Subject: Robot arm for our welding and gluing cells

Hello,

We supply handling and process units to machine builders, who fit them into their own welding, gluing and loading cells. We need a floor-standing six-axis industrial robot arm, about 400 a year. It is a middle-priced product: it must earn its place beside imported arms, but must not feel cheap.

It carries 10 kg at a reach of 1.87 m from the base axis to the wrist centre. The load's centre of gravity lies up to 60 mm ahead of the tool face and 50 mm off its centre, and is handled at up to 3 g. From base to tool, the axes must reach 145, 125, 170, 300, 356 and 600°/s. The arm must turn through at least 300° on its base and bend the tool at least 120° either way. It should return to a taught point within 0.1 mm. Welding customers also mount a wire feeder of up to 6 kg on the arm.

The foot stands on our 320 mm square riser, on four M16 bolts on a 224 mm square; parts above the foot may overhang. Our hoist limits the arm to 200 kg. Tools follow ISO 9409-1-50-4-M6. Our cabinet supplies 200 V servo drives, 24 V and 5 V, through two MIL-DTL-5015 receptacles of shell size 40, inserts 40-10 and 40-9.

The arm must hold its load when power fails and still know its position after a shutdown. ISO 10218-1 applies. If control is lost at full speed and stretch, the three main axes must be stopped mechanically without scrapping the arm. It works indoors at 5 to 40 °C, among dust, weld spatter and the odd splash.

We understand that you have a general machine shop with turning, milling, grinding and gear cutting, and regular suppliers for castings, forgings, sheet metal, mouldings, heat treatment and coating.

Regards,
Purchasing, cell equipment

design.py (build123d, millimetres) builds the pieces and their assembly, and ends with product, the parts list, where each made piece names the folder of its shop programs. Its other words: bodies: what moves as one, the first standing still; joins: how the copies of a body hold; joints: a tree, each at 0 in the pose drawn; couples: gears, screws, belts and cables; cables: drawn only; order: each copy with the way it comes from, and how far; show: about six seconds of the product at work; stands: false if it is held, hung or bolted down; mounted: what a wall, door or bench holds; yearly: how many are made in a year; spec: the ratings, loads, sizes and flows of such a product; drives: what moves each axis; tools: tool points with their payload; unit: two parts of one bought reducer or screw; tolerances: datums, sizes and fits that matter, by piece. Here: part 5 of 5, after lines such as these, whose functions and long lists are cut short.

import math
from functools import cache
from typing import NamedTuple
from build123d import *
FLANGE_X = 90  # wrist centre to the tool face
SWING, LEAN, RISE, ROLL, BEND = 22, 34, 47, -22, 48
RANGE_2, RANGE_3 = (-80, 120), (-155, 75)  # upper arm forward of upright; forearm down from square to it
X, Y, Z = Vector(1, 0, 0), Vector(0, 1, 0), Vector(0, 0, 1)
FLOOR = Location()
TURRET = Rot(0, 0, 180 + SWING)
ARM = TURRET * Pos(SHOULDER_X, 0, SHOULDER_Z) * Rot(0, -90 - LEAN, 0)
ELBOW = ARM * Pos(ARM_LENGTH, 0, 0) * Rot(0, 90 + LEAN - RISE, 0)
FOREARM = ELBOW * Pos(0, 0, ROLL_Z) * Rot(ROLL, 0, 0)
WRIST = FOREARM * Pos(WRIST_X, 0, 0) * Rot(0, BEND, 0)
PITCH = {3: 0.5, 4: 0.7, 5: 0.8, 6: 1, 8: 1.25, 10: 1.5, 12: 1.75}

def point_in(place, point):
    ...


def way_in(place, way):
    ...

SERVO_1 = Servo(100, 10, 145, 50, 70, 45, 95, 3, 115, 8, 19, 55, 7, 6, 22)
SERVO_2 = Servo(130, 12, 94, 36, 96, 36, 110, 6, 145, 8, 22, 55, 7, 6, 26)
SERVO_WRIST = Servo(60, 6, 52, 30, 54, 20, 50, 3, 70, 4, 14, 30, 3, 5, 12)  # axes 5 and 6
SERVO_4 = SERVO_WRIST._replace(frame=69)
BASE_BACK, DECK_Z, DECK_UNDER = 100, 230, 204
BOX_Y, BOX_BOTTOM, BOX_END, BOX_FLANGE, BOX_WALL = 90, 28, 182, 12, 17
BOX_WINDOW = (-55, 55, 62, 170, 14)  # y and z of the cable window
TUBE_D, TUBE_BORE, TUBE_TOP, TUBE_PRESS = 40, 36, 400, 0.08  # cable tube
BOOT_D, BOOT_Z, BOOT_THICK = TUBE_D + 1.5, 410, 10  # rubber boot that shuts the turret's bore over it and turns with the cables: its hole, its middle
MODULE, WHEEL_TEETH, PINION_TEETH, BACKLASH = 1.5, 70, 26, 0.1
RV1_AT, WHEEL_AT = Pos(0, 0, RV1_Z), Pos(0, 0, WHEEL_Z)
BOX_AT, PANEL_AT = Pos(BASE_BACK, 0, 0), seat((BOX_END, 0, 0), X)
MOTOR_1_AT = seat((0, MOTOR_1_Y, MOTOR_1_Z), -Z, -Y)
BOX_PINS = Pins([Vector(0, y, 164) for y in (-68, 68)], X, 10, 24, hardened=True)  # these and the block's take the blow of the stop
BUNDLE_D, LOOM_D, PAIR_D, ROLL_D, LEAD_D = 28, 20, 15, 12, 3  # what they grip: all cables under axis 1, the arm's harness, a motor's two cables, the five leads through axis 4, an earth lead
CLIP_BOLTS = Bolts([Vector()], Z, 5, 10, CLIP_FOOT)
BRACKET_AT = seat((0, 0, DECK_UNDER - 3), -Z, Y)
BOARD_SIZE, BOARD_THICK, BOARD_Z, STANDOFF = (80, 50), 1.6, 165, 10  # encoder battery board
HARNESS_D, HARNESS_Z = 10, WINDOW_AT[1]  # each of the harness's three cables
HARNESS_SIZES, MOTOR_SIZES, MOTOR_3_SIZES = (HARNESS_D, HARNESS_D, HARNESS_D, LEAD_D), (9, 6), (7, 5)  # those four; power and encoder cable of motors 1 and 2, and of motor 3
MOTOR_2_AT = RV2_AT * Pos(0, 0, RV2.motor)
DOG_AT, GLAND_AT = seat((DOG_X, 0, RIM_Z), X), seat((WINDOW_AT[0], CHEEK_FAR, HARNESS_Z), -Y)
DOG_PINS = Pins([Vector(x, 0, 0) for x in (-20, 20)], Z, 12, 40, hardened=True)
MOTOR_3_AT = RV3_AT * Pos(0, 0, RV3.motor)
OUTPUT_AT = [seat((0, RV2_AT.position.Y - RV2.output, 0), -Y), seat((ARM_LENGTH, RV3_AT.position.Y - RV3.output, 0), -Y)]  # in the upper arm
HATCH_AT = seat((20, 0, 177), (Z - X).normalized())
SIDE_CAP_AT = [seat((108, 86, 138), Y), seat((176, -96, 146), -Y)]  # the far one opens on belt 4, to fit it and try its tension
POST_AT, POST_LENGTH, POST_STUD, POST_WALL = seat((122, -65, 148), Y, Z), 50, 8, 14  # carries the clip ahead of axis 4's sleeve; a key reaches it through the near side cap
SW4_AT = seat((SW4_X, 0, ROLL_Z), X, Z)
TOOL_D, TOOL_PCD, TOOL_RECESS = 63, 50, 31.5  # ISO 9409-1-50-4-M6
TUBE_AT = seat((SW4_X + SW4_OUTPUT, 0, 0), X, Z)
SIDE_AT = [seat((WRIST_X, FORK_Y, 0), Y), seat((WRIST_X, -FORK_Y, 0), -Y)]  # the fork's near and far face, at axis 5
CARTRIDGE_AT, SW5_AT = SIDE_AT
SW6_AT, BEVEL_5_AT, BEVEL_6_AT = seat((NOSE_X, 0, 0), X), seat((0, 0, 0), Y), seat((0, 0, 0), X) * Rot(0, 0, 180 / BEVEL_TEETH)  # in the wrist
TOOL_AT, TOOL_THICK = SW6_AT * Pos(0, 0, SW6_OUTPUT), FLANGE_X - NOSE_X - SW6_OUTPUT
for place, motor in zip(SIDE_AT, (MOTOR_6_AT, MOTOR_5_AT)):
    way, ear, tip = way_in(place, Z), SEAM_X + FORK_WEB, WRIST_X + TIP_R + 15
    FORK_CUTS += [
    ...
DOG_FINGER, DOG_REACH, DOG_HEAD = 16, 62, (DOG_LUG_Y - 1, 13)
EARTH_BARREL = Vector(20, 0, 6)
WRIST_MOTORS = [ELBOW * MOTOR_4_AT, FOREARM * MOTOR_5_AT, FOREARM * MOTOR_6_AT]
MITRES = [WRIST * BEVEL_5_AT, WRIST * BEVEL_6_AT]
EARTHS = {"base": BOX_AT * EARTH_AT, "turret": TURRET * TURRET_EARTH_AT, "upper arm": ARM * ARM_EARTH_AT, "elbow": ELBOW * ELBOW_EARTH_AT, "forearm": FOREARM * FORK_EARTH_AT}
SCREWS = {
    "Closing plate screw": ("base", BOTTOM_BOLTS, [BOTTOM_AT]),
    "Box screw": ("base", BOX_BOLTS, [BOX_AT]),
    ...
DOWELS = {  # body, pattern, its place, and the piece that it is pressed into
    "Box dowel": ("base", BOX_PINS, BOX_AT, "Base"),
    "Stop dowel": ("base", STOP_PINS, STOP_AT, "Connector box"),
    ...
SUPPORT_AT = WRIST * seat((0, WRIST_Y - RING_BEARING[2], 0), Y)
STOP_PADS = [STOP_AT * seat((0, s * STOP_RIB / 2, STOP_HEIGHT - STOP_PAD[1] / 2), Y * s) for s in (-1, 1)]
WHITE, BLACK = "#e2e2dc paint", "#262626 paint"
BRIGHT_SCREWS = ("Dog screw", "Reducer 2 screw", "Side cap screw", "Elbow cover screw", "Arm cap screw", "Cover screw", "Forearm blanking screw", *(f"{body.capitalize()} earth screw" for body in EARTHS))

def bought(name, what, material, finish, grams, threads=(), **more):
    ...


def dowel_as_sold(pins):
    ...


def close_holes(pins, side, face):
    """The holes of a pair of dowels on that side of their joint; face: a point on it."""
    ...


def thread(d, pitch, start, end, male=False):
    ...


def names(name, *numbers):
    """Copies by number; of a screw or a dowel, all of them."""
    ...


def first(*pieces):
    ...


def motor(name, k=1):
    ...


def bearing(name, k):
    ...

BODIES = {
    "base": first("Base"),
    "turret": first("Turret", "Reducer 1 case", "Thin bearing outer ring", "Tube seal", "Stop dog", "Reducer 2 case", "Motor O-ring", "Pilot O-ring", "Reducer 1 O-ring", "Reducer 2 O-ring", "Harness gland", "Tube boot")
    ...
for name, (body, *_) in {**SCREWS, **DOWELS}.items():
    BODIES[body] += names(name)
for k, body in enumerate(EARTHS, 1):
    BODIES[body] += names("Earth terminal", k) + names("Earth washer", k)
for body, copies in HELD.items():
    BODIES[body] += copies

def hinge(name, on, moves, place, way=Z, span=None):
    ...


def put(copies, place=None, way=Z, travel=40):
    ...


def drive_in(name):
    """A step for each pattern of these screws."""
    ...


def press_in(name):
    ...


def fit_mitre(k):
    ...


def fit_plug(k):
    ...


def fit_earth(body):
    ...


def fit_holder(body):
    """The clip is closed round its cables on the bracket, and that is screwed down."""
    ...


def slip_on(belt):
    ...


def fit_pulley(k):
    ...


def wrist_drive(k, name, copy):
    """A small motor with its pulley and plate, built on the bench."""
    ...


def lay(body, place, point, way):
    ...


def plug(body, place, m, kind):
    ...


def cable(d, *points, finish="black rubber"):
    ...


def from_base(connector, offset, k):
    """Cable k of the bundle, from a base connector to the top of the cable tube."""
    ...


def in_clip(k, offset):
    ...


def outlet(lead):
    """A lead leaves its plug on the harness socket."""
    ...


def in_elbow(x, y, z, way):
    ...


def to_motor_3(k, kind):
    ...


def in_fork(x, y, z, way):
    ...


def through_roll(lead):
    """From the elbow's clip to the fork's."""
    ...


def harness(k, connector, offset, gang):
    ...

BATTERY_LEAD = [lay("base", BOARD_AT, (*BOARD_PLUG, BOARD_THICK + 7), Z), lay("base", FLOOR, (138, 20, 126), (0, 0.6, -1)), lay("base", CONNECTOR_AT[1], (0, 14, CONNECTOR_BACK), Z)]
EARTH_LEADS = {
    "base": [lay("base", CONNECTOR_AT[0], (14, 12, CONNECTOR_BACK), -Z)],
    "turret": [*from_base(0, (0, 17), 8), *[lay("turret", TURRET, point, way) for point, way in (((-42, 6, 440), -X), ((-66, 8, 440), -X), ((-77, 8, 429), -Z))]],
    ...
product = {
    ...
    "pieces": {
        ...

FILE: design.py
        **bought("Elbow gland", "split push-in cable entry for a 40 mm hole, gripping three 10 mm cables and a 3 mm lead", "rubber", "black rubber", 14),
        **bought("Tube mouth", "split bell-mouth cable bush for a 36 mm bore, bore 32", "nylon PA6", "black plastic", 4),
        **bought("Tube boot", "split push-in cable entry for a 41.5 mm hole, pierced for nine cables of 3 to 10 mm", "rubber NBR", "black rubber", 12),
        **bought("Lead bush", "split flanged push-in cable entry for a 32 mm hole, gripping a 7 and a 5 mm cable", "rubber", "black rubber", 8),
        **bought("Sealing ring", "flat sealing ring DIN 7603 10 x 14 x 1, copper, for M10", "copper", "copper", 0.6),
        **bought("Earth washer", "spring lock washer M5, DIN 127 B, 5.1 x 9.2 x 1.2", "spring steel", "zinc steel", 0.4),
        **{k: v for name, finish in (("Grease plug", "zinc steel"), ("Black grease plug", "blackened steel")) for k, v in bought(name, f"screw plug DIN908 M10x1, {finish}, hexagon socket 5", "steel", finish, 7, thread(10, 1, (0, 0, 0), (0, 0, -8), True)).items()},
        **bought("Power connector", "circular connector MIL-DTL-5015, box receptacle MS3102 40-10P, keyed, shell earthed, 500 V, 29 pins: 9 of 46 A, 16 of 13 A and 4 heavy earths", "aluminium", BLACK, 260),
        **bought("Encoder connector", "circular connector MIL-DTL-5015, box receptacle MS3102 40-9P, 47 pins, keyed, 60 V 5 A", "aluminium", BLACK, 240),
        **bought("Harness socket", "socket block on a screw foot, with latching plugs, four of 12 pins and eight of 6, each keyed differently, 600 V 13 A a pin", "nylon PA6", "black plastic", 65),
        **bought("Bundle clip", "cable clamp, P shape, rubber-lined steel, for 28 mm, hole 5.5", "steel", "zinc steel", 18),
        **bought("Harness clip", "cable clamp, P shape, rubber-lined steel, for 20 mm, hole 5.5", "steel", "black rubber", 13),
        **bought("Roll clip", "cable clamp, P shape, rubber-lined steel, for 12 mm, hole 5.5", "steel", "zinc steel", 9),
        **bought("Clip post", "hexagon standoff M5 x 50, male and female, 8 across flats", "steel", "zinc steel", 21, thread(5, PITCH[5], (0, 0, 0), (0, 0, -POST_STUD), True) + CLIP_BOLTS.on(Pos(0, 0, POST_LENGTH)).threads()),
        **bought("Cable clip", "cable clamp, P shape, rubber-lined steel, for 15 mm, hole 5.5", "steel", "zinc steel", 10),
        **bought("Lead clip", "cable clamp, P shape, nylon, for 3 mm, hole 5.5", "nylon PA6", "black plastic", 1),
        **bought("Earth terminal", "crimp ring lug for M5, 1.5 to 2.5 mm2, cranked", "copper", "tin", 2),
        **bought("Standoff", "hexagon standoff M3 x 10, tapped through", "brass", "brass", 2, thread(3, 0.5, (0, 0, 0), (0, 0, -STANDOFF))),
        **bought("Pinion washer", "large washer 6.6 x 24 x 2", "steel", "zinc steel", 7),
        **bought("Key", "parallel key DIN 6885 A 5 x 5 x 14", "steel", "bright steel", 3),
        **bought("Gear key", "parallel key DIN 6885 A 3 x 3 x 10", "steel", "bright steel", 0.7),
        **bought("Gear shim", "shim ring 10 x 16 x 0.5, steel, DIN 988", "steel", "bright steel", 0.5),
        **bought("Gear washer", "large washer 4.3 x 14 x 1.5", "steel", "zinc steel", 1.6),
        **bought("Friction shim", "friction shim 64 x 110 x 0.1, steel, nickel-plated with embedded diamond, twelve 13.5 mm holes on 90 mm", "spring steel", "grey steel", 3.6),
        **bought("Circlip", "shaft circlip DIN 471 15 x 1, groove 14.3 x 1.1", "spring steel", "blackened steel", 0.7, flexible=True),
        "Bundle clip nut": {"bought": "ISO7040 M5"},
        "Clip nut": {"bought": "ISO7040 M5"},
        **{name: dowel_as_sold(pins) for name, (_, pins, *_) in DOWELS.items()},
        "Pulley set screw": {"bought": "ISO4026 M4x5"},
        **{name: {"bought": f"{bolts.standard} M{bolts.d}x{bolts.length}", "finish": "zinc steel" if name in BRIGHT_SCREWS else "blackened steel"} for name, (_, bolts, _) in SCREWS.items()},
    },
    "bodies": BODIES,
    "joins": [
        [a, b, "press"] for a, b in [
            ("Cable tube-1", "Base-1"), ("Tube seal-1", "Turret-1"), ("Shaft seal-1", "Bevel cartridge-1"), ("Wrist seal-1", "Wrist housing-1"), ("Thin bearing inner ring-1", "Centre wheel-1"), ("Thin bearing outer ring-2", "Wrist housing-1"),
            ("Shaft bearing inner ring-1", "Bevel shaft-1"), ("Shaft bearing inner ring-2", "Bevel shaft-1"), ("Tube mouth-1", "Cable tube-1"), ("Tube mouth-2", "Cable tube-1"),
            ("Harness gland-1", "Turret-1"), ("Elbow gland-1", "Elbow housing-1"), ("Lead bush-1", "Elbow housing-1"), ("Tube boot-1", "Turret-1"),
            ("Grommet-1", "Arm cap-1"), ("Grommet-2", "Arm cap-2"),
            *[(copy, f"{host}-1") for name, (*_, host) in DOWELS.items() for copy in names(name)],
        ]
    ] + [[copy, "Stop block-1", "glue"] for copy in names("Stop pad", 1, 2)],
    "joints": [
        hinge("axis 1", "base", "turret", FLOOR, Z, [-170 - SWING, 170 - SWING]),
        hinge("axis 2", "turret", "upper arm", ARM * OUTPUT_AT[0], -Z, [LEAN + end for end in RANGE_2]),
        hinge("axis 3", "upper arm", "elbow", ARM * OUTPUT_AT[1], -Z, [RISE - LEAN + end for end in RANGE_3]),
        hinge("axis 4", "elbow", "forearm", FOREARM * TUBE_AT, Z, [-180 - ROLL, 180 - ROLL]),
        hinge("axis 5", "forearm", "wrist", WRIST, Y, [-135 - BEND, 135 - BEND]),
        hinge("axis 6", "wrist", "flange", WRIST * TOOL_AT, Z, [-360, 360]),
        hinge("centre gear", "turret", "centre gear", TURRET * WHEEL_AT),
        hinge("rotor 1", "turret", "rotor 1", TURRET * MOTOR_1_AT),
        hinge("rotor 2", "turret", "rotor 2", TURRET * MOTOR_2_AT),
        hinge("rotor 3", "elbow", "rotor 3", ELBOW * MOTOR_3_AT),
        hinge("input 4", "elbow", "input 4", ELBOW * SW4_AT),
        hinge("rotor 4", "elbow", "rotor 4", WRIST_MOTORS[0]),
        hinge("input 5", "forearm", "input 5", FOREARM * SW5_AT),
        hinge("rotor 5", "forearm", "rotor 5", WRIST_MOTORS[1]),
        hinge("input 6", "wrist", "input 6", WRIST * SW6_AT),
        hinge("bevel shaft", "wrist", "bevel shaft", SUPPORT_AT),  # its bearings are in the forearm; its angle is counted from the wrist, on the same axis
        hinge("rotor 6", "forearm", "rotor 6", WRIST_MOTORS[2]),
    ],
    "couples": [
        {"follows": "centre gear", "drive": "axis 1", "ratio": -45, "between": first("Reducer 1 centre gear", "Reducer 1 carrier"), "unit": True},
        {"follows": "rotor 1", "drive": "centre gear", "ratio": WHEEL_TEETH / PINION_TEETH, "between": first("Pinion", "Centre wheel")},
        {"follows": "rotor 2", "drive": "axis 2", "ratio": -141, "between": first("Reducer 2 input gear", "Reducer 2 output"), "unit": True},
        {"follows": "rotor 3", "drive": "axis 3", "ratio": 126, "between": first("Reducer 3 input gear", "Reducer 3 output"), "unit": True},
        {"follows": "input 4", "drive": "axis 4", "ratio": -50, "between": first("Reducer 4 input", "Reducer 4 output"), "unit": True},
        {"follows": "rotor 4", "drive": "input 4", "between": ["Motor pulley-1", "Roll pulley-1"], "belt": "Belt 4-1"},
        {"follows": "input 5", "drive": "axis 5", "ratio": 80, "between": first("Reducer 5 input", "Reducer 5 output"), "unit": True},
        {"follows": "rotor 5", "drive": "input 5", "between": ["Motor pulley-2", "Pulley-1"], "belt": "Belt 5-1"},
        {"follows": "input 6", "drive": "axis 6", "ratio": -50, "between": first("Reducer 6 input", "Reducer 6 output"), "unit": True},
        {"follows": "bevel shaft", "drive": "input 6", "ratio": -1, "between": ["Mitre gear-1", "Mitre gear-2"]},
        {"follows": "rotor 6", "drive": "bevel shaft", "between": ["Motor pulley-3", "Pulley-2"], "belt": "Belt 6-1"},
    ],
    # Ratings: the motor's torque x ratio x efficiency (0.75 to 0.8 cycloidal, 0.7 strain wave), or the reducer's rating where that is less.
    # Stretched out with 10 kg, axis 2 holds 690 N m (755 with a 6 kg feeder on the elbow) of the 1050 that its motor gives without pause, and axis 3 230;
    # what is left of their peak brings each to full speed in under 0.3 s. That tilts reducer 1 with 2100 N m at most, and reducer 4 with 450.
    # Reducer 4 takes up to 1 N m of the 2.5 at its input to turn unloaded; its drive limits the peak to what the belt bears.
    "drives": [
        {"joint": "axis 1", "by": first("Motor 1 stator", "Motor 1 rotor"), "rated": 412, "peak": 1030, "speed": 145, "brake": True},
        {"joint": "axis 2", "by": first("Motor 2 stator", "Motor 2 rotor"), "rated": 784, "peak": 1960, "speed": 125, "brake": True},
        {"joint": "axis 3", "by": first("Motor 3 stator", "Motor 3 rotor"), "rated": 320, "peak": 960, "speed": 170, "brake": True},
        {"joint": "axis 4", "by": first("Motor 4 stator", "Motor 4 rotor"), "rated": 76, "peak": 130, "speed": 300, "brake": True},
        {"joint": "axis 5", "by": ["Wrist motor stator-1", "Wrist motor rotor-1"], "rated": 28, "peak": 57, "speed": 356, "brake": True},
        {"joint": "axis 6", "by": ["Wrist motor stator-2", "Wrist motor rotor-2"], "rated": 16, "peak": 34, "speed": 600, "brake": True, "with": "axis 5"},
    ],
    "tools": [{"on": "Tool flange-1", "at": point_in(WRIST, X * FLANGE_X), "payload_kg": 10}],
    # Rails, all from the control cabinet, which holds the six servo drives, the brake relays and the two-channel stop circuit that cuts both:
    #   motors   200 V three-phase, power connector: 9 A (27 peak) for motor 1, 11 A (33) for motor 2 and 6 A (18) for motor 3 on its nine 46 A pins;
    #            2.8 A (8.5) for motor 4 and 1.5 A (4.5) for motors 5 and 6 on nine of its sixteen 13 A pins; earths and screens on the four heavy ones
    #   brakes   24 V DC, 3.5 A in all, six feeds and a return on the other seven; springs apply them when the rail drops
    #   encoders 5 V DC, 0.9 A in all, a serial pair and a screen each: 30 pins of the encoder connector; 3.6 V from the battery board keeps their turns counted.
    #            Each reports its motor's thermal protector on that pair, and the drive trips on it.
    # The cabinet fuses each rail. Each motor's cable has an earth core, and base, turret, upper arm, elbow and forearm each have an earth lead and screw.
    # Motors 1 and 2 have a power and an encoder cable each from the base. The harness to the elbow is three screened cables of 12 cores, each with a plug of 12 pins:
    #   motor 3's phases on two pins each, its earth, and four brake feeds with their return; the phases and earths of motors 4 to 6; four serial pairs, 5 V, 0 V, battery and screen.
    # Each of motors 3 to 6 has two leads, and each lead a plug of its own on the socket block; motor 3's pass the 32 mm hole before its split bush goes in.
    # Those of motors 5 and 6 and the forearm's earth lead are clipped to the fork before it is fitted, and their plugs drawn back through the sleeve of axis 4.
    # Belt 4 is slackened and changed over these five plugs, with their clip off its post.
    # A rubber-lined clip grips the loom on each side of axes 1 to 4, untwisted at the middle of the range. All are torsion cables for 360 degrees a metre, and twist freely over
    # 0.48 m under axis 1's boot (170 degrees each way), 0.3 and 0.32 m in the loops of axes 2 and 3 (100 and 115) and 0.51 m in the forearm (180).
    # The loom to the block is finished and tested on the bench, on the connector panel. Its plugs pass the bare tube, holes and channels one at a time; bushes, boot, glands and grommets are split and go in after it.
    # Motors 4 to 6 are plugged before they go in; the spare lead for that, the slack behind the panel and the ties on those motors are left out
    "cables": [
        cable(MOTOR_SIZES[0], *from_base(0, (-11, 2), 4), in_clip(0, -3), plug("turret", TURRET * MOTOR_1_AT, SERVO_1, "power")),
        cable(MOTOR_SIZES[1], *from_base(1, (-9, -8), 5), in_clip(0, 4.5), lay("turret", TURRET, (16, 11, 560), Z), plug("turret", TURRET * MOTOR_1_AT, SERVO_1, "encoder")),
        cable(MOTOR_SIZES[0], *from_base(0, (0, 6), 6), lay("turret", TURRET, (40, 5, 446), (1, 0, 0.1)), in_clip(1, 3), lay("turret", TURRET, (136, 48, 482), (0, 1, 0.1)), plug("turret", TURRET * MOTOR_2_AT, SERVO_2, "power")),
        cable(MOTOR_SIZES[1], *from_base(1, (-9, 3), 7), lay("turret", TURRET, (38, 4, 454), (1, 0, 0.1)), in_clip(1, -4.5), lay("turret", TURRET, (104, 48, 482), Y), plug("turret", TURRET * MOTOR_2_AT, SERVO_2, "encoder")),
        harness(0, 1, (6, -4), 1),
        harness(1, 0, (-5, -10), 2),
        harness(2, 0, (10, -4), 0),
        cable(3, *BATTERY_LEAD),
        *[cable(LEAD_D, *way, lay(body, EARTHS[body], EARTH_BARREL, -X), finish="green plastic") for body, way in EARTH_LEADS.items()],
        cable(MOTOR_3_SIZES[0], outlet("power 3"), in_elbow(37, 35, 136, (-1, 0, 0.2)), in_elbow(14, 30, 138, (-1, -0.3, -0.1)), *to_motor_3(0, "power")),
        cable(MOTOR_3_SIZES[1], outlet("encoder 3"), in_elbow(54, 30, 125, (-1, 0, 0.1)), in_elbow(24, 25, 130, (-1, -0.1, 0)), *to_motor_3(1, "encoder")),
        cable(5, outlet("power 4"), in_elbow(84, 28, 139, Y), in_elbow(102, 46, 148, (1, 0, 0.4)), in_elbow(120, 27, 160, (0, -1, 0.2)), in_elbow(102, 9, 162.5, -X), plug("elbow", WRIST_MOTORS[0], SERVO_4, "power")),
        cable(4, outlet("encoder 4"), in_elbow(89, 28, 148, (1, 0, 0.4)), in_elbow(106, 9, 155, (0, -1, 0.1)), in_elbow(88, -9, 161, (-1, 0, 0.2)), plug("elbow", WRIST_MOTORS[0], SERVO_4, "encoder")),
        cable(5, outlet("power 5"), *through_roll("power 5"), in_fork(26, -16, -8, X), plug("forearm", WRIST_MOTORS[1], SERVO_WRIST, "power")),
        cable(4, outlet("encoder 5"), *through_roll("encoder 5"), plug("forearm", WRIST_MOTORS[1], SERVO_WRIST, "encoder")),
        cable(5, outlet("power 6"), *through_roll("power 6"), in_fork(15, -6, 22, (1, -0.2, 1)), in_fork(49, -14, 41, X), in_fork(116, -14, 41, X), in_fork(136, 8, 41, (0.2, 1, 0)), in_fork(140, 24, 25, (0.1, 0, -1)), in_fork(143, 8, 9, (0.1, -1, 0)), plug("forearm", WRIST_MOTORS[2], SERVO_WRIST, "power")),
        cable(4, outlet("encoder 6"), *through_roll("encoder 6"), in_fork(15, 3, 22, (1, 0, 1)), in_fork(49, 6, 41, X), in_fork(112, 6, 41, X), in_fork(133, 2, 12, (0.2, 0, -1)), plug("forearm", WRIST_MOTORS[2], SERVO_WRIST, "encoder")),
    ],
    # Built on a stand that leaves the base's underside open. Joints and caps that have no gasket or O-ring take flange sealant.
    "order": [
        put(first("Base")),
        put(first("Cable tube"), FLOOR),
        press_in("Box dowel"),
        *fit_plug(8),
        put(first("Connector box"), FLOOR, X),
        *drive_in("Box screw"),
        *fit_earth("base"),
        press_in("Stop dowel"),
        put(first("Stop block"), FLOOR),
        *drive_in("Stop screw"),
        *[put(names("Stop pad", k), place, Z, 10) for k, place in enumerate(STOP_PADS, 1)],
        {"group": "reducer 1", "steps": [
            put(first("Reducer 1 carrier", "Reducer 1 case", "Reducer 1 centre gear")),
            press_in("Carrier dowel"),
            put(first("Reducer 1 O-ring"), FLOOR, Z, 10),
            press_in("Turret dowel"),
            put(first("Centre wheel"), FLOOR, Z, 10),
            *drive_in("Wheel screw"),
            put(bearing("Thin bearing", 1), FLOOR, Z, 10),
        ]},
        {"group": "turret", "steps": [
            put(first("Turret")),
            put(first("Tube seal"), FLOOR, -Z, 110),
            put(["@reducer 1"], FLOOR, -Z, 105),
            *drive_in("Turret screw"),
            put(first("Carrier O-ring"), FLOOR, -Z, 10),
            *[step for k in (1, 2, 3) for step in fit_plug(k)],
            *fit_earth("turret"),
            put(names("Shoulder crush block", 1, 2), TURRET, -Y, 25),
            *drive_in("Shoulder block screw"),
            put(names("Cable clip", 1, 2), TURRET, Y, 10),
            *drive_in("Cable clip screw"),
        ]},
        put(["@turret"], FLOOR, Z, 190),
        *drive_in("Carrier screw"),
        press_in("Dog dowel"),
        put(first("Stop dog"), TURRET, X),
        *drive_in("Dog screw"),
        {"group": "reducer 2", "steps": [put(first("Reducer 2 case", "Reducer 2 output", "Reducer 2 input gear")), put(first("Reducer 2 O-ring"), TURRET, Y, 30), press_in("Shoulder dowel")]},
        put(["@reducer 2"], TURRET, -Y, 70),
        *drive_in("Reducer 2 screw"),
        put(first("Motor O-ring"), TURRET, Y, 10),
        put(motor("Motor 2") + first("Motor 2 rotor"), TURRET, Y, 60),
        *drive_in("Motor 2 screw"),
        *drive_in("Input gear 2 screw"),
        {"group": "drive 1", "steps": [put(motor("Motor 1") + first("Motor 1 rotor")), put(first("Pinion"), FLOOR, -Z, 55), put(first("Pinion washer"), FLOOR, -Z, 10), *drive_in("Pinion screw")]},
        put(first("Pilot O-ring"), FLOOR, Z, 10),
        put(["@drive 1"], FLOOR, Z, 320),
        *drive_in("Motor 1 screw"),
        put(first("Shoulder O-ring"), TURRET, -Y, 10),
        put(names("Friction shim", 1), TURRET, -Y, 10),
        put(first("Upper arm"), TURRET, -Y, 70),
        put(["Clamp ring-1"], ARM, -Y, 50),
        *drive_in("Shoulder screw"),
        {"group": "reducer 3", "steps": [put(first("Reducer 3 case", "Reducer 3 output", "Reducer 3 input gear")), put(first("Reducer 3 O-ring"), ELBOW, Y, 30), press_in("Elbow dowel")]},
        {"group": "elbow", "steps": [
            put(first("Elbow housing")),
            put(names("Elbow crush block", 1, 2), ELBOW, -Y, 30),
            *drive_in("Elbow block screw"),
            *fit_earth("elbow"),
            put(first("Elbow motor plate"), ELBOW, Y, 140),
            *drive_in("Elbow plate screw"),
            *fit_plug(9),
            put(["@reducer 3"], ELBOW, -Y, 90),
            *drive_in("Reducer 3 screw"),
            put(names("Pilot O-ring", 2), ELBOW, Y, 10),
            put(motor("Motor 3") + first("Motor 3 rotor"), ELBOW, Y, 140),
            *drive_in("Motor 3 screw"),
            *drive_in("Input gear 3 screw"),
            put(first("Elbow O-ring"), ELBOW, -Y, 10),
            put(names("Friction shim", 2), ELBOW, -Y, 10),
        ]},
        put(["@elbow"], ELBOW, Y, 60),
        put(["Clamp ring-2"], ARM, -Y, 60),
        *drive_in("Elbow screw"),
        *fit_plug(4),
        *fit_plug(5),
        {"group": "roll unit", "steps": [put(first("Reducer 4 housing", "Reducer 4 output", "Reducer 4 input")), put(first("Roll pulley"), ELBOW, -X, 10), *drive_in("Roll pulley screw")]},
        put(["@roll unit"], ELBOW, X, 85),
        *drive_in("Reducer 4 screw"),
        *drive_in("Front blanking screw"),
        wrist_drive(1, "Motor 4", 1),
        {"put": ["@drive 4"], "path": [way_in(ELBOW, move) for move in (X * -30, Z * -18, X * -190)]},
        slip_on("Belt 4"),
        *drive_in("Plate 4 screw"),
        {"group": "forearm tube", "steps": [put(first("Forearm tube")), press_in("Collar dowel"), press_in("Dowel"), put(first("Roll sleeve"), FOREARM, -X, 25), *drive_in("Forearm blanking screw")]},
        put(["@forearm tube"], FOREARM, X, 100),
        *drive_in("Collar screw"),
        {"group": "fork", "steps": [put(first("Wrist fork")), *fit_holder("forearm")]},
        put(["@fork"], FOREARM, X, 35),
        *drive_in("Fork screw"),
        *fit_earth("forearm"),
        put(first("Lead clip"), FOREARM, -Y, 10),
        *drive_in("Lead clip screw"),
        put(first("Wrist housing"), WRIST, X, 110),
        {"group": "reducer 5", "steps": [put(first("Reducer 5 housing", "Reducer 5 output", "Reducer 5 input")), press_in("Wrist dowel")]},
        put(["@reducer 5"], FOREARM, -Y),
        *drive_in("Reducer 5 screw"),
        *drive_in("Wrist screw"),
        *fit_pulley(4),
        put(first("Wrist seal"), FOREARM, Y),
        put(bearing("Thin bearing", 2), FOREARM, Y),
        {"group": "bevel shaft", "steps": [put(first("Bevel shaft")), put(bearing("Shaft bearing", 1), FOREARM, Y, 55), *fit_mitre(1)]},
        {"group": "cartridge", "steps": [
            put(first("Bevel cartridge")),
            put(["@bevel shaft"], FOREARM, -Y, 60),
            put(first("Shaft seal"), FOREARM, Y, 36),
            put(bearing("Shaft bearing", 2), FOREARM, Y, 30),
            put(first("Circlip"), FOREARM, Y, 25),
            put(first("Key"), MITRES[0], X, 8),
            *fit_pulley(5),
        ]},
        put(["@cartridge"], FOREARM, Y, 70),
        *drive_in("Cartridge screw"),
        {"group": "nose", "steps": [put(first("Reducer 6 housing", "Reducer 6 output", "Reducer 6 input")), *fit_mitre(2), press_in("Flange dowel")]},
        put(["@nose"], WRIST, X, 60),
        *drive_in("Nose screw"),
        put(first("Tool flange"), WRIST, X, 10),
        *drive_in("Flange screw"),
        *fit_plug(6),
        *fit_plug(7),
        wrist_drive(2, "Wrist motor", 1),
        put(["@drive 5"], FOREARM, -Y, 150),
        slip_on("Belt 5"),
        *drive_in("Plate 5 screw"),
        wrist_drive(3, "Wrist motor", 2),
        put(["@drive 6"], FOREARM, Y, 150),
        slip_on("Belt 6"),
        *drive_in("Plate 6 screw"),
        put(first("Clip post"), ELBOW, Y, 165),
        {"put": names("Roll clip", 2), "path": [way_in(ELBOW, move) for move in (Y * 5, X * -110, Vector(-70, 0, 70))]},
        *drive_in("Post screw"),
        {"put": first("Harness socket"), "path": [way_in(ELBOW, move) for move in (Z * 10, X * -70, Vector(-70, 0, 70))]},
        *drive_in("Socket screw"),
        put(first("Lead bush"), ELBOW, Z, 60),
        put(["Tube mouth-1"], FLOOR, -Z, 215),
        {"put": ["Tube mouth-2"], "path": [Z * (HARNESS_Z - TUBE_TOP), way_in(TURRET, Y * -100)]},
        {"put": first("Tube boot"), "path": [Z * (HARNESS_Z - BOOT_Z), way_in(TURRET, Y * -100)]},
        {"group": "bracket", "steps": [put(first("Cable bracket")), put(first("Bundle clip"), BRACKET_AT, X, 10), *drive_in("Bundle clip screw"), put(first("Bundle clip nut"), BRACKET_AT, -X, 10)]},
        put(["@bracket"], FLOOR, -Z, 205),
        *drive_in("Bracket screw"),
        put(first("Harness gland"), TURRET, -Y, 15),
        put(first("Elbow gland"), ELBOW, -Y, 15),
        *fit_holder("turret"),
        *fit_holder("elbow"),
        {"put": names("Earth terminal", 3), "path": [way_in(ARM, move) for move in (Y * 5, X * 15, Y * 75)]},
        put(names("Earth washer", 3), ARM, Y, 75),
        *drive_in("Upper arm earth screw"),
        {"put": names("Harness clip", 1, 2), "path": [way_in(ARM, move) for move in (Y * 12, Vector(-10, 0, 5), Y * 65)]},
        *drive_in("Harness clip screw"),
        *[put(names(name, k), FOREARM * place) for k, place in enumerate(SIDE_AT, 1) for name in ("Cover gasket", "Forearm cover")],
        *drive_in("Cover screw"),
        *drive_in("Cover end screw"),
        *[put(first(name), ELBOW * HATCH_AT) for name in ("Hatch gasket", "Elbow cover")],
        *drive_in("Elbow cover screw"),
        *[put(names("Side cap", k), ELBOW * place, Z, 10) for k, place in enumerate(SIDE_CAP_AT, 1)],
        *drive_in("Side cap screw"),
        *drive_in("Elbow blanking screw"),
        put(names("Arm cap", 1, 2), ARM, -Y, 20),
        *drive_in("Arm cap screw"),
        put(names("Grommet", 1, 2), ARM, -Y, 10),
        put(first("Panel gasket"), FLOOR, X, 10),
        {"group": "panel", "steps": [
            put(first("Connector panel")),
            put(first("Power connector", "Encoder connector"), FLOOR, X, 25),
            *drive_in("Connector screw"),
            put(names("Standoff", 1, 2, 3, 4), FLOOR, -X, 10),
            *drive_in("Standoff screw"),
            put(first("Battery board"), FLOOR, -X, 10),
            *drive_in("Board screw"),
        ]},
        put(["@panel"], FLOOR, X),
        *drive_in("Panel screw"),
        put(first("Closing plate"), FLOOR, -Z, 15),
        *drive_in("Closing plate screw"),
    ],
    "show": [
        {"move": {"axis 1": -70, "axis 2": 72, "axis 3": 40, "axis 4": 22, "axis 5": -22, "axis 6": 0}, "seconds": 1.5},
        {"move": {"axis 1": -70, "axis 2": 40, "axis 3": 18, "axis 4": 22, "axis 5": 30, "axis 6": 90}, "seconds": 0.8},
        {"move": {"axis 1": 105, "axis 2": 36, "axis 3": 5, "axis 4": 110, "axis 5": -100, "axis 6": 270}, "seconds": 1.7},
        {"move": {"axis 1": 105, "axis 2": 76, "axis 3": 30, "axis 4": 22, "axis 5": -16, "axis 6": 180}, "seconds": 1},
        {"move": {"axis 1": 0, "axis 2": 0, "axis 3": 0, "axis 4": 0, "axis 5": 0, "axis 6": 0}, "seconds": 1.5},
    ],
    # Both dowels of the box, and both of the dog, share the blow of the stop, so their holes stay round: 0.1 wider in the box and the dog, and each pair reamed in one set-up.
    "tolerances": {
        "Base": close_holes(BOX_PINS.on(BOX_AT), -1, Vector(BASE_BACK, 0, BOX_WINDOW[3] + 15)),
        "Connector box": close_holes(BOX_PINS, 1, Z * (BOX_BOTTOM + 5)),
        "Turret": close_holes(DOG_PINS.on(DOG_AT), -1, point_in(DOG_AT, (10, 10, 0))),
        "Stop dog": close_holes(DOG_PINS, 1, Y * -DOG_REACH / 2),
    },
    "spec": {
        "grams": 165000,
        "mates": [["Tool flange-1", f"PCD {TOOL_PCD}"]],
        "loads": [{"on": "Tool flange-1", "newtons": 300}],  # the payload at 3 g
    },
}
